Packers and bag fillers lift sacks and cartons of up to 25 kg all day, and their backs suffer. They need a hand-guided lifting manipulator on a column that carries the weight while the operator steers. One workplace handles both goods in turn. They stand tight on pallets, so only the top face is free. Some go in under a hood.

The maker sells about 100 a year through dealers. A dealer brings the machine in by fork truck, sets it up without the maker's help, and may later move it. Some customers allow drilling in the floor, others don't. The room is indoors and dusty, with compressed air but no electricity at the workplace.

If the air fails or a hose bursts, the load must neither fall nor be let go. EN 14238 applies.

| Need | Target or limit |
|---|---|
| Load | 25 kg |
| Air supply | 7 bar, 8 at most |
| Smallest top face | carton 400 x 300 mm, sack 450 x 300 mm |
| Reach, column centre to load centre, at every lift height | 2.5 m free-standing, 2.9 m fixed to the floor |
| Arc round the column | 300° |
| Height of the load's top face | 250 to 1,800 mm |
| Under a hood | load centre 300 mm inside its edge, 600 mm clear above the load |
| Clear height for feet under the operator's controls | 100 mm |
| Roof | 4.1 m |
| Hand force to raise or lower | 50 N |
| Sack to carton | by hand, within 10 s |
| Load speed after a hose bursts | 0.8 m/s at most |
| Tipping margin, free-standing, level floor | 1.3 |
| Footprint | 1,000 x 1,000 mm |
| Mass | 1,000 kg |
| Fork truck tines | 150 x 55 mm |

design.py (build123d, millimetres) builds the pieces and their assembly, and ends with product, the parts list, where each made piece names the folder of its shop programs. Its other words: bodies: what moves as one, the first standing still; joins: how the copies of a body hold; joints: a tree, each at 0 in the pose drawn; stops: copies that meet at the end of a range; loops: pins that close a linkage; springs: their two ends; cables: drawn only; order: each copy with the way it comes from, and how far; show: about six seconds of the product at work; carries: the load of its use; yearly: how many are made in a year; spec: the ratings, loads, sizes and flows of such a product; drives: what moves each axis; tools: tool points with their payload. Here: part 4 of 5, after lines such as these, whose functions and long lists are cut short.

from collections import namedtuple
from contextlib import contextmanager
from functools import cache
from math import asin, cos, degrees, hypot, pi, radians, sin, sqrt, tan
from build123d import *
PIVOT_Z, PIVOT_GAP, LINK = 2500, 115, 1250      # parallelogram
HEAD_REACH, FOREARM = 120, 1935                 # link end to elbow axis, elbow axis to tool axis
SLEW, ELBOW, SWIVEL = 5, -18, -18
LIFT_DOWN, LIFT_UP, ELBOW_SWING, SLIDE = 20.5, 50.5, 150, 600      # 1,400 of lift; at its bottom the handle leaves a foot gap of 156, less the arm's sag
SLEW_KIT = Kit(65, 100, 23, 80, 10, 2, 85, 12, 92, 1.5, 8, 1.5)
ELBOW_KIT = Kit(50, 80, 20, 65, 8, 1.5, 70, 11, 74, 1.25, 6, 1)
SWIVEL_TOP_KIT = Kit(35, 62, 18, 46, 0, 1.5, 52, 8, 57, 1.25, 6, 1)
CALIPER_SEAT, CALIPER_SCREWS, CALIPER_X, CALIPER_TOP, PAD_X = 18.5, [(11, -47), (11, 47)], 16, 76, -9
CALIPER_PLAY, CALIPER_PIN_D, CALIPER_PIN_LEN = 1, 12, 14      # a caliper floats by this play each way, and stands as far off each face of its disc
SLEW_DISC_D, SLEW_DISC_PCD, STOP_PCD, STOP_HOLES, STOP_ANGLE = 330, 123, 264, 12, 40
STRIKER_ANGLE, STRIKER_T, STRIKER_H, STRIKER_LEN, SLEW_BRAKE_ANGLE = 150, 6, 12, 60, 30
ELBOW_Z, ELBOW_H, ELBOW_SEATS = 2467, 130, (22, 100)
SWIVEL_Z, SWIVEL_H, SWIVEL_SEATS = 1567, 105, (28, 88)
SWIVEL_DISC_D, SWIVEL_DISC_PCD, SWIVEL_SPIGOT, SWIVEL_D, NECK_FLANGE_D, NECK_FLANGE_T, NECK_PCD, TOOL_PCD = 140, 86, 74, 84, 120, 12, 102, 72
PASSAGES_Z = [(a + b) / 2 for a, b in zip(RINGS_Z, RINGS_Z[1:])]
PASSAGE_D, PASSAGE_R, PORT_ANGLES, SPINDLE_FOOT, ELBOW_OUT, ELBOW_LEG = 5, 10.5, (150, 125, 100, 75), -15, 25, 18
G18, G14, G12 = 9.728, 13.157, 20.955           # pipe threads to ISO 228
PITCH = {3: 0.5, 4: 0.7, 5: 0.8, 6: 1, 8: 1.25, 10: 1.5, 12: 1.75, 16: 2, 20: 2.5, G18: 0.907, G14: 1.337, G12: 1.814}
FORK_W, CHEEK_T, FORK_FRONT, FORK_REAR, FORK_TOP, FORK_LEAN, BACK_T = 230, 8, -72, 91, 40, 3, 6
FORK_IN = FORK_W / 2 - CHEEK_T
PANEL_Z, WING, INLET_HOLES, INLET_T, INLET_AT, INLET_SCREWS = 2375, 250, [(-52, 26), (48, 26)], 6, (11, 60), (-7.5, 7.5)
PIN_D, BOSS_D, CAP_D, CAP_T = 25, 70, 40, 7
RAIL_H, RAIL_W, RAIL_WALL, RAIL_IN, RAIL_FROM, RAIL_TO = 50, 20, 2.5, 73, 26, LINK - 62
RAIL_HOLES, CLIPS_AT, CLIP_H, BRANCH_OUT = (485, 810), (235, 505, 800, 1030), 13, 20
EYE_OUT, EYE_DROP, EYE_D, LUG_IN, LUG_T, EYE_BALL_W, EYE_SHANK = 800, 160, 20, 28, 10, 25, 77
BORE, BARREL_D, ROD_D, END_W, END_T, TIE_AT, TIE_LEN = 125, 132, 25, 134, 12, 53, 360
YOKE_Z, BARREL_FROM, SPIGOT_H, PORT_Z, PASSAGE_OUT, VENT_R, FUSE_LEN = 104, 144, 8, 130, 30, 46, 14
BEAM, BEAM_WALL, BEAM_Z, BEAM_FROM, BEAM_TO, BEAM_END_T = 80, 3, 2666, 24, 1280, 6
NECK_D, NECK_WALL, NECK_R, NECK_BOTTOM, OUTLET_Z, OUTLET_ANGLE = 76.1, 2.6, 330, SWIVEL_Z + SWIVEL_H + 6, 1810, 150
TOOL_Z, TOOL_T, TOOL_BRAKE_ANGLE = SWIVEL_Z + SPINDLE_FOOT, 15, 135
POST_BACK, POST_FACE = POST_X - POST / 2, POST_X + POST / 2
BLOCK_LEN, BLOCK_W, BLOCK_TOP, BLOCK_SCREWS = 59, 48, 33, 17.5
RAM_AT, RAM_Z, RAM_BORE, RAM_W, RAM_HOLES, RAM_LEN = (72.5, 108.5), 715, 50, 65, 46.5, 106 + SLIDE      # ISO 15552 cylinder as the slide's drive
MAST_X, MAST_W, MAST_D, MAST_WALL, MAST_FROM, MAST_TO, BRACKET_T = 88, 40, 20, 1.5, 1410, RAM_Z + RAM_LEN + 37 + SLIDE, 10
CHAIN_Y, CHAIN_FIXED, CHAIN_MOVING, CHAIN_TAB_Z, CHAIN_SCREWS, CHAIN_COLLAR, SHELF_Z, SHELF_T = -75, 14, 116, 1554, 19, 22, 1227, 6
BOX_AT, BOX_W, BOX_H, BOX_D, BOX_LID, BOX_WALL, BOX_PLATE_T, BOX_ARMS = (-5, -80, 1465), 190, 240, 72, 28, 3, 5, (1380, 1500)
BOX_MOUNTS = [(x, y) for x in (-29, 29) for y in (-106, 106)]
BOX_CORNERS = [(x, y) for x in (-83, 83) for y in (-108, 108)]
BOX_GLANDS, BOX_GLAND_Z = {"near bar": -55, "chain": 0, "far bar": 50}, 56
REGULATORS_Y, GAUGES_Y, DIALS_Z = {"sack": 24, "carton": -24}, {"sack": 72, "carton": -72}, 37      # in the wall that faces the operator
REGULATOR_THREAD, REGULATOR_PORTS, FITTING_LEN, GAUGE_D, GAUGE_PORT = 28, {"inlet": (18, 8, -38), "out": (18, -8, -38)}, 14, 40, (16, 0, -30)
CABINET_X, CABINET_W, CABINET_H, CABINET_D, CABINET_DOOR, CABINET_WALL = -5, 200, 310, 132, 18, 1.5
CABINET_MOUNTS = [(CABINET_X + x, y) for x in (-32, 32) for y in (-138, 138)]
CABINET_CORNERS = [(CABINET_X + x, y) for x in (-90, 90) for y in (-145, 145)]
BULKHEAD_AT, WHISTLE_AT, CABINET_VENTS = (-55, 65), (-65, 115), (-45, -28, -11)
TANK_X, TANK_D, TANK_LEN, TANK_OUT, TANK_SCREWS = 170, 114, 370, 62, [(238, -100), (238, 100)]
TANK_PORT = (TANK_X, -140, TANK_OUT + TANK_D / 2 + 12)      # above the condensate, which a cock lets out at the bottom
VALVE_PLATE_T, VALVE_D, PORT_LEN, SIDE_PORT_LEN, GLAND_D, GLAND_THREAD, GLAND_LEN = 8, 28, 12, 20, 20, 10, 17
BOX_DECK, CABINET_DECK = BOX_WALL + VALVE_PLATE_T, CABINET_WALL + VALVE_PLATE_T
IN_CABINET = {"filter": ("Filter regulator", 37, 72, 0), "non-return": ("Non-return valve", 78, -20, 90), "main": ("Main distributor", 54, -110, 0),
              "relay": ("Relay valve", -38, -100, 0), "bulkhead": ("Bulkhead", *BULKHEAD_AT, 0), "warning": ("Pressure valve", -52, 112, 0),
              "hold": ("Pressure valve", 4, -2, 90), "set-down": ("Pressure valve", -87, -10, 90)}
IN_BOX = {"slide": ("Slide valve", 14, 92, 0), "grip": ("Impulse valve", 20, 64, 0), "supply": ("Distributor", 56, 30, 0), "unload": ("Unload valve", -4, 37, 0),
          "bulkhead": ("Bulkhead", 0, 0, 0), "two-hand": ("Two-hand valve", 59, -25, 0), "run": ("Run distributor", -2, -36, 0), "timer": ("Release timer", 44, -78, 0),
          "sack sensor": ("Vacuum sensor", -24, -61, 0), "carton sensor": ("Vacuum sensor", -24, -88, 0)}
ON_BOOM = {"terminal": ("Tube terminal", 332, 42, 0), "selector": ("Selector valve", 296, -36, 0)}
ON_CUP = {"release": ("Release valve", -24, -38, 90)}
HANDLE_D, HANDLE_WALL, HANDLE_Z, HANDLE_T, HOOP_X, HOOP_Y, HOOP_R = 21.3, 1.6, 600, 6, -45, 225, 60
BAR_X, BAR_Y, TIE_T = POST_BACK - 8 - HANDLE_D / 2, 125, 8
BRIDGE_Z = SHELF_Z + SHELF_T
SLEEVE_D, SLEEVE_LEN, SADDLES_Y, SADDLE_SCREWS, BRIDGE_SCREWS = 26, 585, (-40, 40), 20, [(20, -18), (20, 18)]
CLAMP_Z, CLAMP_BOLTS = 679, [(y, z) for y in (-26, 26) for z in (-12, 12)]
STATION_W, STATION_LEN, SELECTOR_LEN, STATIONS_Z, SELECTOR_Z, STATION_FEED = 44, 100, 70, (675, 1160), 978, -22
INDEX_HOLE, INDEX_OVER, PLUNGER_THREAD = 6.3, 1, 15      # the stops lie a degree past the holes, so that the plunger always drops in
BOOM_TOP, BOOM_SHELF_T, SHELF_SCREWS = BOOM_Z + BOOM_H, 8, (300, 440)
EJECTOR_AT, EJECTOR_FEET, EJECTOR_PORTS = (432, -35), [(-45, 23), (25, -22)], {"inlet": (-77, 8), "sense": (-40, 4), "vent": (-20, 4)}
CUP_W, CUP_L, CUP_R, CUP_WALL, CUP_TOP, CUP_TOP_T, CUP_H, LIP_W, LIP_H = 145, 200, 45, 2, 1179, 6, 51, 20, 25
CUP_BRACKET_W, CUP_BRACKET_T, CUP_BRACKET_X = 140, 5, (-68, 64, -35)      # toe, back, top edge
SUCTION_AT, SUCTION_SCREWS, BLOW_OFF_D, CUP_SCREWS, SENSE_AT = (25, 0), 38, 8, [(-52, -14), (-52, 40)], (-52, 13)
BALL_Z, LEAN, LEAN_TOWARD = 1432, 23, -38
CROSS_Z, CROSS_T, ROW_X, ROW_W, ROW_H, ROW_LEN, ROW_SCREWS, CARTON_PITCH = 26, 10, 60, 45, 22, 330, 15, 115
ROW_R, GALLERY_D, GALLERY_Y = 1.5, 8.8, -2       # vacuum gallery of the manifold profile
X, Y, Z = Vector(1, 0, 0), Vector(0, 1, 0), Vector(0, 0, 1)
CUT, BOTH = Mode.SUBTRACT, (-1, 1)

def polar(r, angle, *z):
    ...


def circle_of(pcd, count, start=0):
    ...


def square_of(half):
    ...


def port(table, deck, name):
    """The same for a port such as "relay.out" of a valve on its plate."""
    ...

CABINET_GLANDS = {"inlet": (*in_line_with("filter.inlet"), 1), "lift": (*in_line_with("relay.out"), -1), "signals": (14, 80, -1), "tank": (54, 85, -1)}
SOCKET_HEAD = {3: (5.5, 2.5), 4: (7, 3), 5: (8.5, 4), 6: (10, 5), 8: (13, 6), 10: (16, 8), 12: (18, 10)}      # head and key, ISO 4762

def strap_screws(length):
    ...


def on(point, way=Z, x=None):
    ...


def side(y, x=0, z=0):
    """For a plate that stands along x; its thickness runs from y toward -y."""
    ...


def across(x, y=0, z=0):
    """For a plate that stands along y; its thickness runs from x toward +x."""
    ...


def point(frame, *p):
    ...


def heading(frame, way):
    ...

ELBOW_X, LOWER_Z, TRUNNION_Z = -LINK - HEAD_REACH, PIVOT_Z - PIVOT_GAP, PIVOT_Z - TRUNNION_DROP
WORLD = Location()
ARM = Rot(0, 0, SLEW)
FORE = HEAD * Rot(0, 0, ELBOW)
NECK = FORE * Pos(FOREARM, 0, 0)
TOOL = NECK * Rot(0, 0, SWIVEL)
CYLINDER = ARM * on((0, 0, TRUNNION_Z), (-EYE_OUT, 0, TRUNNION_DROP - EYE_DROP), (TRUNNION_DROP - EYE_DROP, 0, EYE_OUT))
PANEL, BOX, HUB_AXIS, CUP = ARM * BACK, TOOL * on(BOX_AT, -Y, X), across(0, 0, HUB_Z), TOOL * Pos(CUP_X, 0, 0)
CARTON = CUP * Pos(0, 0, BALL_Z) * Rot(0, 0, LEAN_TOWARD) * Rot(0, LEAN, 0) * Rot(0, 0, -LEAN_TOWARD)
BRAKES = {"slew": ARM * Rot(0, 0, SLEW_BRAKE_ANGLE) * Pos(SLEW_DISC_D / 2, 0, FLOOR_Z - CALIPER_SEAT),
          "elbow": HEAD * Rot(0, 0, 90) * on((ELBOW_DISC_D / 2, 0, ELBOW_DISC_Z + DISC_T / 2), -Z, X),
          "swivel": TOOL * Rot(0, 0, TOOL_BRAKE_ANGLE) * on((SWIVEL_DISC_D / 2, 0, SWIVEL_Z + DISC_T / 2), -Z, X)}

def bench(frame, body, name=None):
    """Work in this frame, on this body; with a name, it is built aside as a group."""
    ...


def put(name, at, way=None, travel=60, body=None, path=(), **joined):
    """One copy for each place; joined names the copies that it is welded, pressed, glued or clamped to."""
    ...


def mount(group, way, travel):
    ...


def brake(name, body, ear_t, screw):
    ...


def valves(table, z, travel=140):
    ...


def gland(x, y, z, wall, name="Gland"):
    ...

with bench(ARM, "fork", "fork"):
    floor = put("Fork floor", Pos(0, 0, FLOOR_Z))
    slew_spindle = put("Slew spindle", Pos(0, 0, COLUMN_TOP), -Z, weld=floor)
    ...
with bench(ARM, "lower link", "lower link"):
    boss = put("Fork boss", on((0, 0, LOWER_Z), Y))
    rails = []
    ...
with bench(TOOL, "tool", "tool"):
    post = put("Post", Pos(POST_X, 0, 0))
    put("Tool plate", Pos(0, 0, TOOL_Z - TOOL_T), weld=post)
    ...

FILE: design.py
with bench(TOOL, "tool"):
    mount("tool", -Z, 40)
    put("Tool screw", [on((x, y, TOOL_Z - TOOL_T), -Z) for x, y in circle_of(TOOL_PCD, 4, 45)], travel=30)
    brake("swivel", "tool", TOOL_T, "Brake screw")
    mount("handle", -X, 80)
    put("Bridge screw", [Pos(x, y, BRIDGE_Z + HANDLE_T) for x, y in BRIDGE_SCREWS], travel=30)
    put("Clamp plate", across(POST_FACE, 0, CLAMP_Z))
    put("Clamp screw", [on((POST_BACK - TIE_T, y, CLAMP_Z + z), -X) for y, z in CLAMP_BOLTS], travel=80)
    put("Clamp nut", [on((POST_FACE + TIE_T, y, CLAMP_Z + z), X) for y, z in CLAMP_BOLTS])

# ---------------------------------------------------------------- air controls
def in_side_wall(y, depth=0):
    """On the tool box's wall that faces the operator, with x toward the lid."""
    return on((depth - BOX_W / 2, y, DIALS_Z), -X, Z)


with bench(BOX, "tool"):
    put("Tool box", WORLD)
    put("Logic plate", Pos(0, 0, BOX_WALL), travel=100)
    put("Panel screw", [Pos(x, y, BOX_DECK) for x, y in BOX_MOUNTS], travel=100)
    put("Grommet", on((0, 0, -BOX_PLATE_T), -Z), travel=20, press=box_plate)
    for x in BOX_GLANDS.values():
        gland(x, -BOX_H / 2, BOX_GLAND_Z, BOX_WALL)
    put("Precision regulator", [in_side_wall(y, BOX_WALL) for y in REGULATORS_Y.values()], path=[X * 35, Z * 100])
    put("Regulator nut", [in_side_wall(y) for y in REGULATORS_Y.values()])
    put("Tube fitting", [in_side_wall(y, BOX_WALL) * on(mouth, X) for y in REGULATORS_Y.values() for mouth in REGULATOR_PORTS.values()])
    put("Vacuum gauge", [in_side_wall(y) for y in GAUGES_Y.values()])
    put("Gauge nut", [in_side_wall(y, BOX_WALL + 6) for y in GAUGES_Y.values()], path=[X * 40, Z * 100])
    valves(IN_BOX, BOX_DECK)
    put("Box lid", Pos(0, 0, BOX_D))
    put("Lid screw", [Pos(x, y, BOX_D + BOX_LID / 2) for x, y in BOX_CORNERS])

with bench(PANEL, "fork"):
    put("Cabinet", WORLD)
    put("Cabinet plate", Pos(0, 0, CABINET_WALL), travel=150)
    put("Panel screw", [Pos(x, y, CABINET_DECK) for x, y in CABINET_MOUNTS], travel=150)
    put("Grommet", on((*BULKHEAD_AT, -BACK_T), -Z), travel=15, press=fork_back)
    for x, z, s in CABINET_GLANDS.values():
        gland(x, s * CABINET_H / 2, z, CABINET_WALL)
    valves(IN_CABINET, CABINET_DECK)
    gland(WHISTLE_AT[0], -CABINET_H / 2, WHISTLE_AT[1], CABINET_WALL, "Whistle")
    put("Cabinet door", Pos(0, 0, CABINET_D))
    put("Door screw", [Pos(x, y, CABINET_D + CABINET_DOOR) for x, y in CABINET_CORNERS])
    put("Reservoir", WORLD, X, 100)
    put("Reservoir screw", [Pos(x, y, 4) for x, y in TANK_SCREWS])
    put("Safety valve", on((TANK_X, TANK_LEN / 2 + 10, TANK_OUT), Y, X))
    put("Drain cock", on((TANK_X, -TANK_LEN / 2 - 10, TANK_OUT), -Y, X), travel=15)

# The inlet valve, its hoses and the safety valve lie low, 25 under the level forearm, which passes over them
INLET = Pos(INLET_AT[0], INLET_T - FORK_IN, PIVOT_Z + INLET_AT[1])
with bench(ARM, "fork"):
    put("Inlet bracket", side(INLET_T - FORK_IN, 0, PIVOT_Z), Z)
    put("Bracket screw", [on((x, -FORK_W / 2, PIVOT_Z + z), -Y) for x, z in INLET_HOLES])
    put("Inlet valve", INLET, Z)
    put("Inlet screw", [INLET * on((0, -INLET_T, z), -Y) for z in INLET_SCREWS])


# ================================================================ list of pieces
S235, S355 = "mild steel S235", "structural steel S355"
ORANGE, GREY, ZINC = "#e8500f paint", "#282d33 paint", "zinc steel"
BLACK, BLUE, LIGHT, CABINET_GREY = "black plastic", "#1f62c4 plastic", "#cfd1cf plastic", "#b6b8b8 paint"
CALIPER, STATION = "floating disc brake caliper, spring-applied 2 kN, released at 5 bar, on two guide pins with centring springs", "pneumatic two-place control station"


def made(folder, material, finish):
    return {"folder": folder, "material": material, "finish": finish}


def screw(name):
    return {"bought": name, "finish": ZINC}


def unit(name, finish, material, grams, *threads, **more):
    return {"bought": name, "finish": finish, "material": material, "grams": grams, **({"threads": list(threads)} if threads else {}), **more}


def thread(male, d, start, way, length, pitch=None):
    return {"male": male, "d": d, "pitch": pitch or PITCH[d], "from": list(start), "to": list(Vector(start) + way * length)}


def nut_thread(kit):
    return thread(False, kit.d, (0, 0, 0), Z, kit.nut_h, kit.pitch)


PIECES = {
    "Slab": made("slab", S235, GREY),
    "Pocket rib": made("pocket_rib", S235, GREY),
    "Centre rib": made("centre_rib", S235, GREY),
    "Pocket floor": made("pocket_floor", S235, GREY),
    "Foot plate": made("foot_plate", S235, GREY),
    "Column": made("column", S235, GREY),
    "Gusset": made("gusset", S235, GREY),
    "Column flange": made("column_flange", S235, GREY),
    "Slew flange": made("slew_flange", S235, ORANGE),
    "Slew housing": made("slew_housing", S355, ORANGE),
    "Slew disc": made("slew_disc", S355, ZINC),
    "Slew spindle": made("slew_spindle", S355, "steel"),
    "Fork floor": made("fork_floor", S355, ORANGE),
    "Striker": made("striker", S355, ORANGE),
    "Fork cheek": made("fork_cheek", S355, ORANGE),
    "Fork rib": made("fork_rib", S355, ORANGE),
    "Fork back": made("fork_back", S355, ORANGE),
    "Trunnion boss": made("trunnion_boss", S355, ORANGE),
    "Jack lug": made("jack_lug", S355, ORANGE),
    "Guide bracket": made("guide_bracket", S355, ORANGE),
    "Levelling plate": made("levelling_plate", S355, ZINC),
    "Levelling cover": made("levelling_cover", S235, ZINC),
    "Inlet bracket": made("inlet_bracket", S355, "black paint"),
    "Fork boss": made("fork_boss", S355, ORANGE),
    "Link boss": made("link_boss", S355, ORANGE),
    "Head boss": made("head_boss", S355, ORANGE),
    "Fork pin": made("fork_pin", "alloy steel 42CrMo4", "steel"),
    "Head pin": made("head_pin", "alloy steel 42CrMo4", "steel"),
    "Eye pin": made("eye_pin", "alloy steel 42CrMo4", "steel"),
    "Rail pin": made("rail_pin", "alloy steel 42CrMo4", ORANGE),
    "Trunnion": made("trunnion", "alloy steel 42CrMo4", "steel"),
    "Fork spacer": made("fork_spacer", "free-cutting steel 11SMnPb30", ZINC),
    "Head spacer": made("head_spacer", "free-cutting steel 11SMnPb30", ZINC),
    "Trunnion spacer": made("trunnion_spacer", "free-cutting steel 11SMnPb30", ZINC),
    "Eye spacer": made("eye_spacer", "free-cutting steel 11SMnPb30", ZINC),
    "Pin cap": made("pin_cap", "free-cutting steel 11SMnPb30", ZINC),
    "Link tube": made("link_tube", S355, ORANGE),
    "Tube lid": made("tube_lid", S235, ORANGE),
    "Link lug": made("link_lug", S355, ORANGE),
    "Stop stub": made("stop_stub", S355, ORANGE),
    "Stop guide": made("stop_guide", "free-cutting steel 11SMnPb30", ZINC),
    "Link rail": made("link_rail", S355, ORANGE),
    "Eye plate": made("eye_plate", S355, ORANGE),
    "Yoke plate": made("yoke_plate", S355, ORANGE),
    "Yoke ear": made("yoke_ear", S355, ORANGE),
    "Front plate": made("front_plate", "aluminium 6061-T6", "aluminium"),
    "Rear head": made("rear_head", "aluminium 6061-T6", "aluminium"),
    "Front head": made("front_head", "aluminium 6061-T6", "aluminium"),
    "Barrel": made("barrel", "aluminium 6063-T6", "aluminium"),
    "Rod bush": made("rod_bush", "phosphor bronze", "bronze"),
    "Piston": made("piston", "aluminium 6061-T6", "aluminium"),
    "Piston rod": made("piston_rod", "steel C45", "chrome"),
    "Head cheek": made("head_cheek", S355, ORANGE),
    "Upper deck": made("upper_deck", S355, ORANGE),
    "Lower deck": made("lower_deck", S355, ORANGE),
    "Elbow housing": made("elbow_housing", S355, ORANGE),
    "Stop plate": made("stop_plate", S355, ZINC),
    "Elbow cover": made("elbow_cover", "PA12", "#22252b plastic"),
    "Elbow spindle": made("elbow_spindle", S355, ORANGE),
    "Elbow disc": made("elbow_disc", S355, ZINC),
    "Finger": made("finger", S355, ORANGE),
    "Beam": made("beam", S355, ORANGE),
    "Beam end": made("beam_end", S355, ORANGE),
    "Gooseneck": made("gooseneck", S355, ORANGE),
    "Neck flange": made("neck_flange", S355, ORANGE),
    "Swivel housing": made("swivel_housing", "aluminium 6061-T6", "aluminium"),
    "Swivel disc": made("swivel_disc", S355, ZINC),
    "Swivel spindle": made("swivel_spindle", "alloy steel 42CrMo4", "steel"),
    "Tool plate": made("tool_plate", S355, ORANGE),
    "Post": made("post", S355, ORANGE),
    "Rail seat": made("rail_seat", S235, ORANGE),
    "Ram foot": made("ram_foot", S355, ORANGE),
    "Handle shelf": made("handle_shelf", S235, ORANGE),
    "Box arm": made("box_arm", S235, ORANGE),
    "Box plate": made("box_plate", S235, ORANGE),
    "Carriage plate": made("carriage_plate", S355, ORANGE),
    "Chain tab": made("chain_tab", S235, ORANGE),
    "Side plate": made("side_plate", S355, ORANGE),
    "Mast": made("mast", S355, ORANGE),
    "Mast lug": made("mast_lug", S355, ORANGE),
    "Hub": made("hub", S355, ORANGE),
    "Hub spacer": made("hub_spacer", "free-cutting steel 11SMnPb30", ZINC),
    "Plunger lug": made("plunger_lug", S355, ORANGE),
    "Hoop": made("hoop", S355, ORANGE),
    "Grip sleeve": made("grip_sleeve", "rubber EPDM", "#1c1c20 rubber"),
    "Handle bar": made("handle_bar", S355, ORANGE),
    "Handle sole": made("handle_sole", S235, ORANGE),
    "Handle bridge": made("handle_bridge", S235, ORANGE),
    "Handle tie": made("handle_tie", S355, ORANGE),
    "Clamp plate": made("clamp_plate", S355, ORANGE),
    "Cabinet plate": made("cabinet_plate", "aluminium 6061-T6", "aluminium"),
    "Logic plate": made("logic_plate", "aluminium 6061-T6", "aluminium"),
    "Gripper shaft": made("gripper_shaft", S355, ORANGE),
    "Index disc": made("index_disc", S355, ZINC),
    "Boom": made("boom", S235, ORANGE),
    "Cup stem": made("cup_stem", S355, ORANGE),
    "Hanger plate": made("hanger_plate", S235, ORANGE),
    "Hanger ear": made("hanger_ear", S355, ORANGE),
    "Cup bracket": made("cup_bracket", "aluminium 5052-H32", "aluminium"),
    "Cup top": made("cup_top", S235, ORANGE),
    "Cup wall": made("cup_wall", S235, ORANGE),
    "Cup rim": made("cup_rim", S235, ORANGE),
    "Cup lip": made("cup_lip", "foam", "#ee8a24 foam"),
    "Boom shelf": made("boom_shelf", "aluminium 6061-T6", ORANGE),
    "Cross bar": made("cross_bar", "aluminium 6061-T6", "aluminium"),
    "Manifold": made("manifold", "aluminium 6063-T6", "aluminium"),
    "Levelling foot": {"bought": "ISO4017 M20x110"},
    "Foot nut": {"bought": "ISO4032 M20"},
    "Foot plate washer": {"bought": "ISO7089 M12"},
    "Foot plate bolt": {"bought": "ISO4017 M12x40"},
    "Earth bolt": {"bought": "ISO4017 M8x12"},
    "Flange bolt": {"bought": "ISO4017 M12x50"},
    "Flange nut": {"bought": "ISO7040 M12"},
    "Slew disc screw": screw("ISO10642 M8x20"),
    "Slew stop": screw("ISO4762 M10x16"),
    "Slew stop nut": {"bought": "ISO4032 M10"},
    "Slew brake screw": screw("ISO4762 M8x30"),
    "Brake screw": screw("ISO4762 M8x25"),
    "Piston nut": {"bought": "ISO4032 M16"},
    "Rod seal": {"bought": "ORING 13x2"},
    "Head seal": {"bought": "ORING 122x2"},
    "Tie rod": {"bought": "ROD M10x360"},
    "Tie nut": {"bought": "ISO4032 M10"},
    "Head dowel": {"bought": "ISO2338 8x16"},
    "Rod locknut": {"bought": "ISO4035 M20x1.5"},
    "Guide screw": screw("ISO7380 M8x12"),
    "Trunnion bearing outer": {"bought": "BEARING 6205"},
    "Trunnion bearing inner": {"bought": "BEARING 6205"},
    "Keeper screw": screw("ISO7380 M6x12"),
    "Yoke set screw": {"bought": "ISO4026 M6x10"},
    "Rail set screw": {"bought": "ISO4026 M6x16"},
    "Cap screw": screw("ISO10642 M10x25"),
    "Jack screw": {"bought": "ISO4017 M8x25"},
    "Levelling clamp": screw("ISO7380 M8x30"),
    "Fork pin screw": screw("ISO10642 M8x25"),
    "Trunnion screw": screw("ISO7380 M10x20"),
    "Stop eye washer": {"bought": "ISO7089 M12"},
    "Strap screw": screw("ISO4762 M3x10"),
    "Stop plate screw": screw("ISO4762 M10x20"),
    "Stop rod": {"bought": "ROD M12x330"},
    "Stop nut": {"bought": "ISO4032 M12"},
    "Stop eye screw": screw("ISO4762 M12x35"),
    "Elbow disc screw": screw("ISO10642 M5x16"),
    "Elbow stop": screw("ISO4762 M10x16"),
    "Elbow stop nut": {"bought": "ISO4032 M10"},

    "Cover screw": screw("ISO7380 M5x10"),
    "Cover peg screw": screw("ISO7380 M6x16"),
    "Neck screw": screw("ISO4762 M8x35"),
    "Neck nut": {"bought": "ISO7040 M8"},
    "Swivel disc screw": screw("ISO10642 M4x16"),
    "Cup screw": screw("ISO4762 M6x12"),
    "Release valve screw": screw("ISO4762 M4x40"),
    "Hanger screw": screw("ISO4762 M6x20"),
    "Hanger nut": {"bought": "ISO7040 M6"},
    "Ball nut": {"bought": "ISO7040 M10"},
    "Screen screw": screw("ISO7380 M6x20"),
    "Manifold screw": screw("ISO4762 M6x20"),
    "Shelf screw": screw("ISO4762 M6x16"),
    "Valve screw": screw("ISO4762 M4x35"),
    "Ejector screw": screw("ISO4762 M4x10"),
    "Stop dowel": {"bought": "ISO2338 8x20"},
    "Hanger bolt": {"bought": "ISO4017 M12x40"},
    "Hanger bolt nut": {"bought": "ISO7040 M12"},
    "Hoop screw": screw("ISO10642 M8x20"),
    "Saddle screw": screw("ISO7380 M5x10"),
    "Chain screw": screw("ISO4762 M5x16"),
    "Rail screw": screw("ISO4762 M6x20"),
    "Block screw": screw("ISO4762 M6x20"),
    "Ram screw": screw("ISO4762 M8x20"),
    "Side screw": screw("ISO4762 M6x20"),
    "Mast nut": {"bought": "ISO4035 M16x1.5"},
    "Tool screw": screw("ISO4762 M8x25"),
    "Bridge screw": screw("ISO4762 M6x12"),
    "Clamp screw": screw("ISO4762 M8x70"),
    "Clamp nut": {"bought": "ISO7040 M8"},
    "Panel screw": screw("ISO10642 M5x16"),
    "Bracket screw": screw("ISO7380 M6x16"),
    "Lid screw": screw("ISO7380 M5x25"),
    "Door screw": screw("ISO7380 M5x30"),
    "Reservoir screw": screw("ISO4762 M6x10"),
    "Inlet screw": screw("ISO7380 M5x12"),
    "Trunnion washer": unit("wide washer ISO 7093 M10", ZINC, "steel", 12),
    "Bearing keeper": unit("wide washer ISO 7093 M6", ZINC, "steel", 3),
    "Wide washer": unit("wide washer ISO 7093 M8", ZINC, "steel", 6),
    "Pivot bearing outer": unit("sealed spherical roller bearing BS2-2205-2RS, 25 x 52 x 23", "steel", "steel", 160),
    "Pivot bearing inner": unit("sealed spherical roller bearing BS2-2205-2RS, 25 x 52 x 23", "steel", "steel", 130),
    "Slew bearing outer": unit("tapered roller bearing 32013 X, 65 x 100 x 23", "steel", "steel", 230),
    "Slew bearing inner": unit("tapered roller bearing 32013 X, 65 x 100 x 23", "steel", "steel", 400),
    "Elbow bearing outer": unit("tapered roller bearing 32010 X, 50 x 80 x 20", "steel", "steel", 140),
    "Elbow bearing inner": unit("tapered roller bearing 32010 X, 50 x 80 x 20", "steel", "steel", 230),
    "Swivel bearing outer": unit("tapered roller bearing 32008 X, 40 x 68 x 19", "steel", "steel", 100),
    "Swivel bearing inner": unit("tapered roller bearing 32008 X, 40 x 68 x 19", "steel", "steel", 170),
    "Swivel top bearing outer": unit("tapered roller bearing 32007 X, 35 x 62 x 18", "steel", "steel", 85),
    "Swivel top bearing inner": unit("tapered roller bearing 32007 X, 35 x 62 x 18", "steel", "steel", 140),
    "Hub bearing outer": unit("ball bearing 6006-2RS, 30 x 55 x 13", "steel", "steel", 80),
    "Hub bearing inner": unit("ball bearing 6006-2RS, 30 x 55 x 13", "steel", "steel", 40),
    "Slew seal": unit("shaft seal 80 x 100 x 10", "black rubber", "rubber NBR", 40),
    "Elbow seal": unit("shaft seal 65 x 80 x 8", "black rubber", "rubber NBR", 22),
    "Swivel seal": unit("shaft seal 55 x 68 x 7", "black rubber", "rubber NBR", 15),
    "Rotary seal": unit("rotary seal 38 x 45.5 x 3.2, NBR with PTFE face, 10 bar", "black rubber", "rubber NBR", 2),
    "Piston seal": unit("low-friction pneumatic lip seal 125 x 110 x 10", "black rubber", "rubber NBR", 22),
    "Slew tab washer": unit("tab washer MB 13", "steel", "steel", 29),
    "Elbow tab washer": unit("tab washer MB 10", "steel", "steel", 16),
    "Swivel tab washer": unit("tab washer MB 7", "steel", "steel", 11),
    "Slew locknut": unit("locknut KM 13, M65x2", "steel", "steel", 190, nut_thread(SLEW_KIT)),
    "Elbow locknut": unit("locknut KM 10, M50x1.5", "steel", "steel", 140, nut_thread(ELBOW_KIT)),
    "Swivel locknut": unit("locknut KM 7, M35x1.5", "steel", "steel", 70, nut_thread(SWIVEL_TOP_KIT)),
    "Caliper": unit(CALIPER, "aluminium", "aluminium", 1150),
    "Caliper pad": unit(CALIPER, "dark grey paint", "steel", 35),
    "Caliper pin": unit(CALIPER, ZINC, "steel", 11, thread(False, 8, (0, 0, 0), -Z, CALIPER_PIN_LEN + 3)),
    "Guide band": unit("piston guide strip 10 x 1.5, cut to 125", "white plastic", "PTFE", 20, flexible=True),
    "Vent silencer": unit("sintered silencer G1/8", "brass", "brass", 12, thread(True, G18, (0, 0, 0), -Z, 6)),
    "Manifold plug": unit("screw plug G1/8", "nickel", "brass", 7, thread(True, G18, (0, 0, 0), -Z, 6)),
    "Tube fitting": unit("push-in fitting G1/8", "nickel", "brass", 10, thread(True, G18, (0, 0, 0), -Z, 6)),
    "Elbow fitting": unit("long push-in swivel elbow G1/8", "nickel", "brass", 20, thread(True, G18, (0, 0, 0), -Z, 6)),
    "Blocking valve": unit("pilot-operated blocking valve G1/2 with bleed button, 10 bar", "nickel", "brass", 170, thread(True, G12, (0, 0, 0), -Z, 12)),
    "Flow fuse": unit("two-way flow fuse cartridge G1/2, shuts at 1.3 l/s, self-resetting", "brass", "brass", 25, thread(True, G12, (0, 0, 0), Z, FUSE_LEN)),
    "Cushion": unit("polyurethane buffer 30 x 10, 90 Shore A, M6 stud", "#d8c070 rubber", "TPU", 14, thread(True, 6, (0, 0, 0), -Z, 8)),
    "Bellows": unit("rod bellows with breather, 150 to 420 long, cuffs 40 and 30", "black rubber", "rubber NBR", 70),
    "Rod eye": unit("rod end 20, female M20x1.5", ZINC, "steel", 320, thread(False, 20, (0, 0, -EYE_SHANK), Z, 31, 1.5)),
    "Rod eye ball": unit("rod end 20, female M20x1.5", "steel", "steel", 80),
    "Stop eye": unit("rod end 12, female M12", ZINC, "steel", 95, thread(False, 12, (0, 0, -50), Z, 18.6)),
    "Stop eye ball": unit("rod end 12, female M12", "steel", "steel", 20),
    "Conduit clip": unit("snap-in conduit clip 16", BLACK, "PA6", 5),
    "Conduit branch": unit("snap-in conduit clip 16 with push-in tee 6", BLACK, "PA6", 9),
    "Grommet": unit("push-in grommet 30", "black rubber", "rubber EPDM", 4),
    "Release valve": unit("2/2 air-piloted vacuum release valve, base-mounted, 8 bar", BLACK, "aluminium", 100),
    "Selector valve": unit("three-way diverter valve with knob G1/8, 8 bar", "aluminium", "aluminium", 130),
    "Tube terminal": unit("five-way tube connector for conduit 15", BLACK, "PA6", 50),
    "Sack ejector": unit("multi-stage vacuum ejector with vacuum non-return valve, 6 bar, -75 kPa, 700 l/min", "aluminium", "aluminium", 700, *[thread(False, 6, (0, s * SUCTION_SCREWS, 0), Z, 14) for s in BOTH]),
    "Sack screen": unit("dished suction screen with filter mesh 96 x 48 x 12", "stainless steel", "stainless steel 304", 45),
    "Carton ejector": unit("in-line vacuum ejector with vacuum non-return valve, piloted vent and silencer, 6 bar, -75 kPa", BLACK, "PA6", 160),
    "Carton cup": unit("bellows suction cup 70, G1/4 stem", "#efece0 rubber", "silicone", 45, thread(True, G14, (0, 0, 0), -Z, 7)),
    "Ball stud": unit("levelling ball joint, 23 degrees, M10 and M12", ZINC, "steel", 55, thread(True, 10, (0, 0, CROSS_Z), Z, CROSS_T + 14)),
    "Ball socket": unit("levelling ball joint, 23 degrees, M10 and M12", ORANGE, "steel", 150, thread(True, 12, (0, 0, BOOM_TOP - BALL_Z), -Z, 16)),
    "Turning grip": unit("cylindrical handle 22 x 100, M8 stud", BLACK, "PA6", 70, thread(True, 8, (0, 0, 0), -Z, 14)),
    "Hub shim": unit("support ring 30 x 37 x 2", "steel", "steel", 6),
    "Plunger body": unit("spring index plunger 6, M12", ZINC, "steel", 25, thread(True, 12, (0, 0, 0), -Z, PLUNGER_THREAD)),
    "Plunger pin": unit("spring index plunger 6, M12", "blackened steel", "steel", 18),
    "Tube insert": unit("knurled tube insert M8 for 21.3 x 1.6 tube", ZINC, "steel", 25, thread(False, 8, (0, 0, 0), Z, 18)),
    "Button station base": unit(STATION, BLACK, "PA6", 110, *[thread(False, 3, (-2, y, z), -X, 8) for y, z in strap_screws(STATION_LEN)]),
    "Button station cover": unit(STATION, LIGHT, "ABS", 40),
    "Push button": unit(STATION, BLACK, "PA6", 10),
    "Slide knob": unit(STATION, BLACK, "PA6", 12),
    "Selector station base": unit("pneumatic selector station", BLACK, "PA6", 80, *[thread(False, 3, (-2, y, z), -X, 8) for y, z in strap_screws(SELECTOR_LEN)]),
    "Selector station cover": unit("pneumatic selector station", LIGHT, "ABS", 30),
    "Selector knob": unit("pneumatic selector station", BLACK, "PA6", 12),
    "Station strap": unit("tube clip 21.3", BLACK, "PA6", 3),
    "Pipe saddle": unit("pipe saddle 21.3", ZINC, "steel", 35),
    "Chain end": unit("energy chain end bracket 30 x 40", BLACK, "PA6", 30, *[thread(False, 5, (0, s * CHAIN_SCREWS, 0), -Z, 12) for s in BOTH]),
    "Post plug": unit("ribbed tube plug 40 x 40", BLACK, "LDPE", 8),
    "Guide rail": unit("ball guide rail size 25, low, 760 long", "steel", "steel", 2030),
    "Guide block": unit("ball guide block size 25, short", "dark grey paint", "steel", 250, *[thread(False, 6, (BLOCK_TOP, s * BLOCK_SCREWS, 0), -X, 9) for s in BOTH]),
    "Buffer": unit("rubber buffer 20 x 10, M6 stud", "black rubber", "rubber NR", 8, thread(True, 6, (0, 0, 0), -Z, 8)),
    "Slide cylinder": unit("air cylinder ISO 15552, 50 x 600, 10 bar", "#8f8f90 paint", "aluminium", 2700, *[thread(False, 8, (x, y, 0), Z, 16) for x, y in square_of(RAM_HOLES / 2)], *[thread(False, G14, (0, RAM_W / 2, z), -Y, 11) for z in (16, RAM_LEN - 16)]),
    "Slide rod": unit("air cylinder ISO 15552, 50 x 600, 10 bar", "chrome", "steel", 1850, thread(True, 16, (0, 0, MAST_TO - RAM_Z), Z, 32, 1.5)),
    "Check valve": unit("piloted check valve with exhaust throttle and pilot branch G1/4", "nickel", "brass", 70, thread(True, G14, (0, 0, 0), -Z, 9)),
    "Tool box": unit("plastic enclosure 240 x 190, base", LIGHT, "ABS", 380, *[thread(False, 5, (x, y, BOX_D), -Z, 14) for x, y in BOX_CORNERS]),
    "Box lid": unit("lid for plastic enclosure 240 x 190", LIGHT, "ABS", 230),
    "Cabinet": unit("steel enclosure 310 x 200 x 150, body", CABINET_GREY, "steel", 2400, *[thread(False, 5, (x, y, CABINET_D), -Z, 14) for x, y in CABINET_CORNERS]),
    "Cabinet door": unit("door for steel enclosure 310 x 200", CABINET_GREY, "steel", 950),
    "Gland": unit("conduit gland M20x1.5", BLACK, "PA6", 9, thread(True, GLAND_D, (0, 0, 0), -Z, GLAND_THREAD, 1.5)),
    "Gland nut": unit("gland locknut M20x1.5", BLACK, "PA6", 2, thread(False, GLAND_D, (0, 0, 0), Z, 6, 1.5)),
    "Filter regulator": unit("filter regulator G3/8, 5 um, with gauge and automatic drain, 0.5 to 8 bar", "dark grey paint", "aluminium", 480),
    "Non-return valve": unit("non-return valve G3/8, 10 bar", "aluminium", "aluminium", 120),
    "Main distributor": unit("seven-way distributor block, push-in", "aluminium", "aluminium", 190),
    "Distributor": unit("six-way distributor, push-in", BLACK, "PA6", 50),
    "Run distributor": unit("four-way distributor, push-in", BLACK, "PA6", 30),
    "Precision regulator": unit("miniature precision regulator G1/8, 0 to 2 bar, locking knob, panel thread M28x1.5", "dark grey paint", "aluminium", 140,
                                *[thread(False, G18, mouth, -X, 8) for mouth in REGULATOR_PORTS.values()], thread(True, REGULATOR_THREAD, (0, 0, 0), Z, 11, 1.5)),
    "Regulator nut": unit("panel nut M28x1.5", BLACK, "PA6", 2, thread(False, REGULATOR_THREAD, (0, 0, 0), Z, 6, 1.5)),
    "Vacuum gauge": unit("panel vacuum gauge 40, 0 to -100 kPa, thread M40x1.5", LIGHT, "ABS", 50, thread(True, GAUGE_D, (0, 0, 0), -Z, 22, 1.5)),
    "Gauge nut": unit("panel nut M40x1.5", BLACK, "PA6", 4, thread(False, GAUGE_D, (0, 0, 0), Z, 6, 1.5)),
    "Relay valve": unit("precision bias relay G1/2, relieving, with backflow and exhaust throttle, 10 bar", "aluminium", "aluminium", 750),
    "Pressure valve": unit("3/2 pressure-sensing valve, open or shut at rest, adjustable 2 to 8 bar", BLACK, "PA6", 70),
    "Whistle": unit("air whistle 90 dB, bulkhead thread M20x1.5", BLACK, "PA6", 15, thread(True, GLAND_D, (0, 0, 0), -Z, GLAND_THREAD, 1.5)),
    "Bulkhead": unit("seven-way bulkhead connector, push-in", BLACK, "PA6", 60),
    "Impulse valve": unit("5/2 impulse valve G1/8, 600 l/min, 8 bar", "aluminium", "aluminium", 130),
    "Two-hand valve": unit("pneumatic two-hand control module, ISO 13851 type IIIA", BLACK, "PA6", 140),
    "Unload valve": unit("3/2 air-piloted valve, open at rest, 4 mm tube", BLACK, "PA6", 40),
    "Vacuum sensor": unit("3/2 vacuum-operated valve, adjustable -15 to -95 kPa", BLACK, "PA6", 50),
    "Release timer": unit("pneumatic on-delay timer 0 to 15 s", BLACK, "PA6", 90),
    "Slide valve": unit("5/3 air-piloted valve G1/8, centre vented, 8 bar", "aluminium", "aluminium", 160),
    "Reservoir": unit("air reservoir 3 l, 11 bar, with feet", ORANGE, "steel", 2900, *[thread(False, G14, (TANK_X, s * (TANK_LEN / 2 + 10), TANK_OUT), -s * Y, 9) for s in BOTH]),
    "Safety valve": unit("safety valve G1/4, 10 bar, with test lever", "blackened steel", "brass", 60, thread(True, G14, (0, 0, 0), -Z, 8)),
    "Drain cock": unit("drain cock G1/4", "brass", "brass", 25, thread(True, G14, (0, 0, 0), -Z, 8)),
    "Inlet valve": unit("venting shut-off ball valve G3/8 with swivel elbow coupling", "nickel", "brass", 220, *[thread(False, 5, (0, 0, z), Y, 9) for z in INLET_SCREWS]),
}


# ================================================================ air lines
def hose(d, finish, *legs):
    """Each leg: a body, a frame, and (point, direction) pairs in that frame."""
    through = [[body, point(frame, *p), heading(frame, Vector(way).normalized())] for body, frame, *stops in legs for p, way in stops]
    return {"d": d, "finish": finish, "through": through}


def in_cabinet(name):
    if name in CABINET_GLANDS:
        x, z, s = CABINET_GLANDS[name]
        return Vector(x, s * (CABINET_H / 2 - GLAND_THREAD), z), -s * Y
    return (Vector(WHISTLE_AT[0], GLAND_THREAD - CABINET_H / 2, WHISTLE_AT[1]), Y) if name == "whistle" else port(IN_CABINET, CABINET_DECK, name)


def in_box(name):
    if name in BOX_GLANDS:
        return Vector(BOX_GLANDS[name], GLAND_THREAD - BOX_H / 2, BOX_GLAND_Z), Y
    kind, letter = name.split(".")
    if kind not in REGULATORS_Y:
        return port(IN_BOX, BOX_DECK, name)
    return (in_side_wall(GAUGES_Y[kind]) * Pos(GAUGE_PORT) if letter == "gauge" else in_side_wall(REGULATORS_Y[kind], BOX_WALL) * Pos(X * FITTING_LEN + REGULATOR_PORTS[letter])).position, Z


def on_boom(name):
    kind, letter = name.split(".")
    return (Vector(EJECTOR_AT[0] + EJECTOR_PORTS[letter][0], EJECTOR_AT[1], EJECTOR_Z + 24), Z) if kind == "ejector" else port(ON_BOOM, BOOM_TOP + BOOM_SHELF_T, name)


def into(mouth):
    return mouth[0], -mouth[1]


def arch(start, end, top):
    """From one port to another over the valves, no higher than top."""
    (p, _), (q, _) = start, end
    height = min(top, max(p.Z, q.Z) + 0.45 * (q - p).length)
    return [start, (((p.X + q.X) / 2, (p.Y + q.Y) / 2, height), (q.X - p.X, q.Y - p.Y, 0)), into(end)]


def pigtail(start, end, r=16):
    """From a port to a gland too near for an arch, by three quarters of a turn."""
    (p, _), (q, _) = start, end
    return [start, ((p.X, p.Y + r, q.Z + 2 * r), Y), (((p.X + q.X) / 2, p.Y + 2 * r, q.Z + r), -Z), ((q.X, p.Y + r, q.Z), -Y), into(end)]


def out_of_cabinet(name, through, aside=(0, 0, 0), top=0):
    """From a port through one of the glands."""
    mouth, way = in_cabinet(through)
    mouth += Vector(aside)
    inside = arch(in_cabinet(name), (mouth, way), top) if top else [in_cabinet(name), into((mouth, way))]
    return [*inside, (mouth - way * (GLAND_THREAD + GLAND_LEN), -way)]


def out_of_box(name):
    return [into(in_box(name)), ((BOX_GLANDS[name], -BOX_H / 2 - GLAND_LEN, BOX_GLAND_Z), -Y)]


def behind_box(k):
    """From one of the seven ports on the back of the tool box's bulkhead, out through the box plate."""
    x, y = [*circle_of(15, 6), (0, 0)][k]
    return [((x, y, BOX_DECK), -Z), ((x, y, -14), -Z)]


def feed(z, y):
    return (BAR_X + STATION_FEED, y, z)


# No electrics. Dry, oil-free air at 7 bar (8 at most) comes by the blue hose to the shut-off valve, the filter regulator, the non-return valve and the reservoir.
# The main conduit and the rotary joint carry four tubes: supply, run, load down and load pilot.
# Balance: the relay, which the reservoir feeds, gives the cylinder its bias of 5.3 bar for the empty arm plus the load pilot of 0 to 1.3 bar, so the ejector's draught
#   in the supply tube does not touch it. The pilot comes from the sack or carton regulator, and a vacuum sensor passes it only while the grip holds (-30 and -50 kPa:
#   three times the load). The relay's exhaust throttle keeps a descent to 0.5 m/s; the flow fuse in the cylinder's port shuts at 0.65 m/s, up or down, as when a hose bursts.
# Run and stop: the selector on the near bar feeds the run tube, which releases the three spring brakes, opens the blocking valve and gives the buttons their air.
#   Turned to stop, or with the tube off, it parks every axis and keeps the grip. The run tube is teed to the slew behind the bulkhead, and to the elbow in the conduit branch.
# Grip: the upper button on the near bar. Slide: the spring-centred knob on the far bar, hold to run.
# Release takes both hands, on the lower button of each bar, and only vents the load pilot while they are held: the load sinks on the throttle, still gripped.
#   Once something carries it, the cylinder falls under 5.5 bar and the set-down valve fills the load down tube; a second later the timer lets the two-hand signal
#   reset the grip, which stops the ejector and opens the cups.
# Loss of air: under 6.5 bar of supply the warning valve sounds the whistle. A loaded arm sinks at 0.25 m/s, while the cylinder's air flows back through the relay and
#   keeps the ejector working until the load is down. The hold valve shuts the blocking valve under 5.7 bar in the reservoir, so the empty arm stays where it is, at
#   start-up too; the brakes close, and the whistle empties the reservoir. For repairs the blocking valve's button bleeds the cylinder.
CABINET_LINES = [(10, "filter.out", "non-return.inlet", 95), (10, "non-return.out", "main.inlet", 85), (10, "main.relay", "relay.inlet", 100), (8, "main.supply", "bulkhead.supply", 122),
                 (4, "bulkhead.pilot", "relay.pilot", 112), (4, "bulkhead.run", "hold.inlet", 105), (4, "main.hold", "hold.sense", 92),
                 (4, "filter.sense", "warning.sense", 110), (4, "main.warning", "warning.inlet", 136), (6, "warning.out", "whistle", 128),
                 (4, "relay.sense", "set-down.sense", 116), (4, "main.down", "set-down.inlet", 130), (6, "set-down.out", "bulkhead.down", 85)]
BOX_LINES = [(8, "bulkhead.supply", "supply.inlet"), (8, "supply.grip", "grip.inlet"), (6, "supply.slide", "slide.inlet"), (4, "supply.bar", "near bar"),
             (4, "run.inlet", "near bar"), (4, "run.arm", "bulkhead.run"), (6, "run.brake", "bulkhead.brake"), (4, "run.bar", "far bar"),
             (4, "grip.set", "near bar"), (8, "grip.gripping", "chain"), (4, "grip.released", "chain"),
             (4, "two-hand.near", "near bar"), (4, "two-hand.far", "far bar"), (4, "two-hand.unload", "unload.pilot"), (4, "two-hand.timer", "timer.inlet"),
             (6, "bulkhead.down", "timer.start"), (4, "timer.out", "grip.reset"),
             *[line for load in ("sack", "carton") for line in ((4, f"supply.{load}", f"{load}.inlet"), (4, f"{load}.out", f"{load} sensor.inlet"),
                                                                (4, f"{load} sensor.gauge", f"{load}.gauge"))],
             (4, "carton sensor.out", "sack sensor.vent"), (4, "sack sensor.out", "unload.inlet"), (4, "unload.out", "bulkhead.pilot"),
             (4, "slide.raising", "far bar"), (4, "slide.lowering", "far bar"), (6, "slide.up", "bulkhead.up"), (6, "slide.lower", "bulkhead.lower")]
RAIL_Y, CONDUIT_Z, LOOP_R = -RAIL_IN - RAIL_W / 2, LOWER_Z + RAIL_H / 2 + CLIP_H, SWIVEL_D / 2 + ELBOW_OUT
OUTLET, CALIPER_PORT = NECK * Rot(0, 0, OUTLET_ANGLE) * Pos(NECK_D / 2, 0, OUTLET_Z), ((CALIPER_X, 0, CALIPER_TOP), -Z)
RAM_FACE, RAM_PORTS, EJECTOR_Z = RAM_AT[1] + RAM_W / 2, (RAM_Z + 16, RAM_Z + RAM_LEN - 16), BOOM_TOP + BOOM_SHELF_T + 20
CABLES = [
    hose(10, BLUE, ("base", WORLD, ((780, 1250, 8), (-0.3, -1, 0)), ((660, 1000, 330), (-0.3, -0.4, 1)), ((390, 670, 930), (-1, -1, 1)), ((262, 500, 1380), (-0.08, -0.15, 1))),
         ("fork", ARM, ((198, 364, 2100), (-0.2, -0.15, 1)), ((70, 300, 2470), (-0.3, -0.3, 1)), ((20, 140, 2589), (-0.1, -1, 0))), ("fork", ARM * INLET, ((0, 56, 29), -Y))),
    hose(10, BLACK, ("fork", ARM * INLET, ((26, 11, -6), X)), ("fork", ARM, ((88, -48, 2588), (0.4, 1, 0.2))),
         ("fork", PANEL, *[into(at) for at in out_of_cabinet("filter.inlet", "inlet")[::-1]])),
    *[hose(d, BLUE, ("fork", PANEL, *arch(in_cabinet(a), in_cabinet(b), top))) for d, a, b, top in CABINET_LINES],
    hose(6, BLACK, ("fork", PANEL, *out_of_cabinet("filter.drain", "signals", (0, 0, -4), 66), ((14, -200, 76), -Y))),      # ends open, clear of the brake
    hose(10, BLACK, ("fork", PANEL, *out_of_cabinet("main.tank", "tank"), ((112, -228, 108), (1, 0, 0.4)), (TANK_PORT, Y))),
    # The cylinder's two hoses and the main conduit lie in bows inside the fork, which the ends of the lift draw out
    hose(12, BLACK, ("fork", PANEL, *out_of_cabinet("relay.out", "lift"), ((-42, -235, -4), (0.5, -0.3, -1))),
         ("fork", ARM, ((-35, 25, 2165), (-1, -0.4, 0))), ("barrel", ARM, ((-170, -55, 2130), -X)), ("barrel", CYLINDER, ((-BARREL_D / 2 - 20, 0, PORT_Z + 30), -Z))),
    hose(6, BLACK, ("fork", PANEL, *out_of_cabinet("hold.out", "signals", (-3.5, 0, 2), 104), ((10, -235, -4), (0, -0.3, -1))),
         ("fork", ARM, ((0, 50, 2225), (-1, -0.4, 0.1))), ("barrel", ARM, ((-105, 10, 2155), (-1, 0, -0.2))), ("barrel", CYLINDER, ((-BARREL_D / 2 - 46, 0, PORT_Z), X))),
    hose(6, BLACK, ("fork", PANEL, *out_of_cabinet("bulkhead.brake", "signals", (3.5, 0, 2), 134), ((52, -208, 70), (1, -0.2, -0.2))), ("slew caliper", BRAKES["slew"], CALIPER_PORT)),
    # The conduit passes the bosses inboard of the rails, which close up to the upper boss at the top of the lift
    hose(16, BLACK, ("fork", PANEL, ((*BULKHEAD_AT, CABINET_DECK), -Z)), ("fork", ARM, ((5, -15, LOWER_Z + BOSS_D / 2 + 9), (-1, 0.5, 0.15))),
         ("lower link", ARM, *[((-x, RAIL_Y, CONDUIT_Z), -X) for x in CLIPS_AT], ((-1120, -50, 2412), (-1, 0.6, -0.5))),
         ("head", ARM, ((-LINK, 0, LOWER_Z - 48), -X), ((ELBOW_X + 42, 0, 2385), (-0.7, 0, 1)), ((ELBOW_X, 0, ELBOW_Z), Z)),
         ("forearm", FORE, ((0, 0, BEAM_Z - 52), Z), ((52, 0, BEAM_Z), X), ((FOREARM - NECK_R, 0, BEAM_Z), X),
          ((FOREARM - NECK_R * (1 - sqrt(0.5)), 0, BEAM_Z - NECK_R * (1 - sqrt(0.5))), X - Z), ((FOREARM, 0, BEAM_Z - NECK_R), -Z), ((FOREARM, 0, OUTLET_Z + 120), -Z)),
         ("forearm", OUTLET, ((-58, 0, 48), -Z), ((-6, 0, 0), X))),
    hose(6, BLACK, ("lower link", ARM, ((-CLIPS_AT[-1], RAIL_Y + BRANCH_OUT, CONDUIT_Z), Y), ((-1070, 0, 2404), (-0.7, 1, 0)), ((-1110, 83, 2428), (-0.4, 1, 0.2))),
         ("head", ARM, ((-1215, 190, 2440), (-1, 0.3, 0)), ((ELBOW_X + 45, 175, 2465), (-1, -0.3, 0.3))), ("elbow caliper", BRAKES["elbow"], CALIPER_PORT)),
    # The four tubes hug the gooseneck and drop into elbows, within 72 of the swivel's axis; the mast passes round them at 86
    *[hose(d, finish, ("forearm", OUTLET, ((-6, y, z), X)),
           ("forearm", NECK, (polar(LOOP_R - 2, OUTLET_ANGLE + turn_by, OUTLET_Z + z - 30), -Z), (polar(LOOP_R, angle, SWIVEL_Z + SWIVEL_H + 15), -Z), (polar(LOOP_R, angle, SWIVEL_Z + at + ELBOW_LEG), -Z)))
      for (d, finish, y, z, turn_by), at, angle in zip(((8, BLACK, 4, -2, 6), (4, BLUE, -1, 6, -2), (4, BLUE, -4, 1, -8), (4, BLUE, -5, -5, -14)), PASSAGES_Z, PORT_ANGLES)],
    *[hose(d, BLUE, ("tool", TOOL, (polar(PASSAGE_R, 45 + 90 * k, TOOL_Z - FITTING_LEN), -Z)), ("tool", BOX, *[into(at) for at in behind_box(j)[::-1]]))
      for k, (d, j) in enumerate(((8, 6), (4, 3), (4, 2), (4, 1)))],
    *[hose(d, BLUE, ("tool", BOX, *arch(in_box(a), in_box(b), 76 + 4 * (k % 4)))) for k, (d, a, b) in enumerate(BOX_LINES)],
    *[hose(4, BLUE, ("tool", BOX, *pigtail(in_box(f"{load} sensor.vacuum"), in_box("chain")))) for load in REGULATORS_Y],
    hose(14, BLACK, ("tool", BOX, *out_of_box("near bar")), ("tool", TOOL, (feed(BRIDGE_Z + 8, -BAR_Y), -Z), (feed(STATIONS_Z[1] + STATION_LEN / 2 + 14, -BAR_Y), -Z))),
    hose(14, BLACK, ("tool", BOX, *out_of_box("far bar")),
         ("tool", TOOL, ((26, -62, 1276), (-0.3, 1, 0)), ((2, 70, 1292), Y), (feed(BRIDGE_Z + 4, BAR_Y), -Z), (feed(STATIONS_Z[1] + STATION_LEN / 2 + 14, BAR_Y), -Z))),
    *[hose(14, BLACK, ("tool", TOOL, (feed(a - 14, y), -Z), (feed(b + 14, y), -Z))) for a, b, y in (
        (STATIONS_Z[1] - STATION_LEN / 2, SELECTOR_Z + SELECTOR_LEN / 2, -BAR_Y), (SELECTOR_Z - SELECTOR_LEN / 2, STATIONS_Z[0] + STATION_LEN / 2, -BAR_Y),
        (STATIONS_Z[1] - STATION_LEN / 2, STATIONS_Z[0] + STATION_LEN / 2, BAR_Y))],
    *[hose(6, BLACK, ("tool", BOX, *behind_box(k)), ("tool", TOOL, ((x, 40, 1440), (0.1, 1, -0.1)), *further, ((RAM_AT[0], RAM_FACE + 16, z + 22), -Z)))
      for k, x, z, further in ((0, 16, RAM_PORTS[1], [((20, 141, 1450), (0.5, 1, 0)), ((50, 157, 1466), X)]), (5, 4, RAM_PORTS[0], [((20, 129, 1450), (0.5, 1, 0)), ((45, 175, 1380), (0.1, 0, -1))]))],
    *[hose(4, BLACK, ("tool", TOOL, ((RAM_AT[0] + 16, RAM_FACE + 16, a), X), ((RAM_AT[0] + 36, RAM_FACE + y, a + 30 * s), s * Z), ((RAM_AT[0] + 4, RAM_FACE + 56, b - 30 * s), s * Z),
                      ((RAM_AT[0], RAM_FACE + 36, b), -Y))) for (a, b), s, y in ((RAM_PORTS, 1, 16), (RAM_PORTS[::-1], -1, 22))],      # each line opens the other's check valve
    hose(6, BLACK, ("tool", BOX, *behind_box(4)), ("tool", TOOL, ((-35, 15, 1445), (-0.5, 1, 0))), ("swivel caliper", BRAKES["swivel"], CALIPER_PORT)),
    hose(15, BLACK, ("tool", BOX, *out_of_box("chain")), ("tool", TOOL, ((CHAIN_FIXED, CHAIN_Y, BRIDGE_Z + 6), -Z), ((CHAIN_FIXED, CHAIN_Y, SHELF_Z - 30), -Z))),
    hose(32, BLACK, ("tool", TOOL, ((CHAIN_FIXED, CHAIN_Y, SHELF_Z - 30), -Z), ((CHAIN_FIXED, CHAIN_Y, 1115), -Z)),
         ("carriage", TOOL, ((CHAIN_MOVING, CHAIN_Y, 1115), Z), ((CHAIN_MOVING, CHAIN_Y, CHAIN_TAB_Z - 30), Z))),
    # The gripper's conduit hangs in a loop behind the hub. The gripper turns over toward that side, and draws the loop under the hub
    hose(15, BLACK, ("carriage", TOOL, ((CHAIN_MOVING, CHAIN_Y, CHAIN_TAB_Z - 30), Z), ((CHAIN_MOVING, CHAIN_Y, CHAIN_TAB_Z + 4), Z), ((140, 5, 1618), (0.35, 1, 0)),
                     ((170, 100, 1520), -Z), ((170, 100, 1350), -Z), ((208, 75, 1295), (1, -0.7, 0))), ("gripper", TOOL, ((245, 48, 1355), Z), into(on_boom("terminal.conduit")))),
    *[hose(d, BLACK, ("gripper", TOOL, *arch(on_boom(a), on_boom(b), top)))
      for d, a, b, top in ((8, "terminal.air", "selector.inlet", 1480), (8, "selector.carton", "ejector.inlet", 1465), (4, "terminal.carton", "ejector.sense", 1470), (4, "terminal.vent", "ejector.vent", 1462))],
    hose(8, BLACK, ("gripper", TOOL, on_boom("selector.sack"), ((340, -72, 1500), (1, -0.3, 0)), ((415, -85, 1400), (0.4, 0, -1)), ((440, -35, 1275), (0.3, 0.3, -1))),
         ("gripper", CUP, ((SUCTION_AT[0] - 36, -20, CUP_TOP + CUP_BRACKET_T + 60), X))),
    hose(4, BLACK, ("gripper", TOOL, on_boom("terminal.sack"), ((368, 56, 1470), X), ((412, 46, 1400), (0.2, -0.1, -1)), ((436, 24, 1275), (0.15, -0.1, -1))),
         ("gripper", CUP, ((*SENSE_AT, CUP_TOP + FITTING_LEN), -Z))),
    hose(4, BLACK, ("gripper", TOOL, on_boom("terminal.release"), ((368, 44, 1460), (1, -0.2, 0)), ((398, 32, 1400), (0.1, 0, -1)), ((425, -45, 1290), (0.5, -0.5, -1))),
         ("gripper", CUP, into(port(ON_CUP, CUP_TOP + CUP_BRACKET_T, "release.pilot")))),
    *[hose(8, BLACK, ("gripper", TOOL, ((EJECTOR_AT[0] + 64, EJECTOR_AT[1] + 5 * r, EJECTOR_Z), X), ((545 + 12 * r, -20, 1375), (0.3, 1, -0.6)), ((520 + 50 * r, 150, 1400), (0, 1, 0.6))),
           ("carton frame", CARTON, ((r * ROW_X, ROW_LEN / 2 + FITTING_LEN, CROSS_Z + CROSS_T + ROW_H / 2 + GALLERY_Y), -Y))) for r in BOTH],
]


# ================================================================ product
def hinge(name, carrier, moves, frame, at, axis, **more):
    return {"name": name, "type": "hinge", "on": carrier, "moves": moves, "at": point(frame, *at), "axis": heading(frame, axis), **more}


def slide(name, carrier, moves, frame, at, axis, travel, **more):
    return {**hinge(name, carrier, moves, frame, at, axis, range=travel, **more), "type": "slide"}


def loop(a, b, *at):
    return {"between": [a, b], "at": point(ARM, *at), "axis": heading(ARM, Y)}

STRIKER_HALF = degrees(asin((STRIKER_T + SOCKET_HEAD[10][0]) / STOP_PCD))
SLEW_RANGE = [round(STOP_ANGLE - SLEW - STRIKER_ANGLE + a, 2) for a in (STRIKER_HALF, 360 - STRIKER_HALF)]
ELBOW_RANGE, TURN_OVER = [-ELBOW_SWING - ELBOW, ELBOW_SWING - ELBOW], [-180 - INDEX_OVER, INDEX_OVER]
NEWTONS_A_BAR, SLIDE_NEWTONS_A_BAR = (0.1 * pi * d ** 2 / 4 for d in (BORE, RAM_BORE))
LIP_Z = CUP_TOP - CUP_TOP_T - CUP_H - CUP_WALL - LIP_H
BRAKED = list(enumerate((("slew", "fork"), ("elbow", "head"), ("swivel", "tool")), 1))
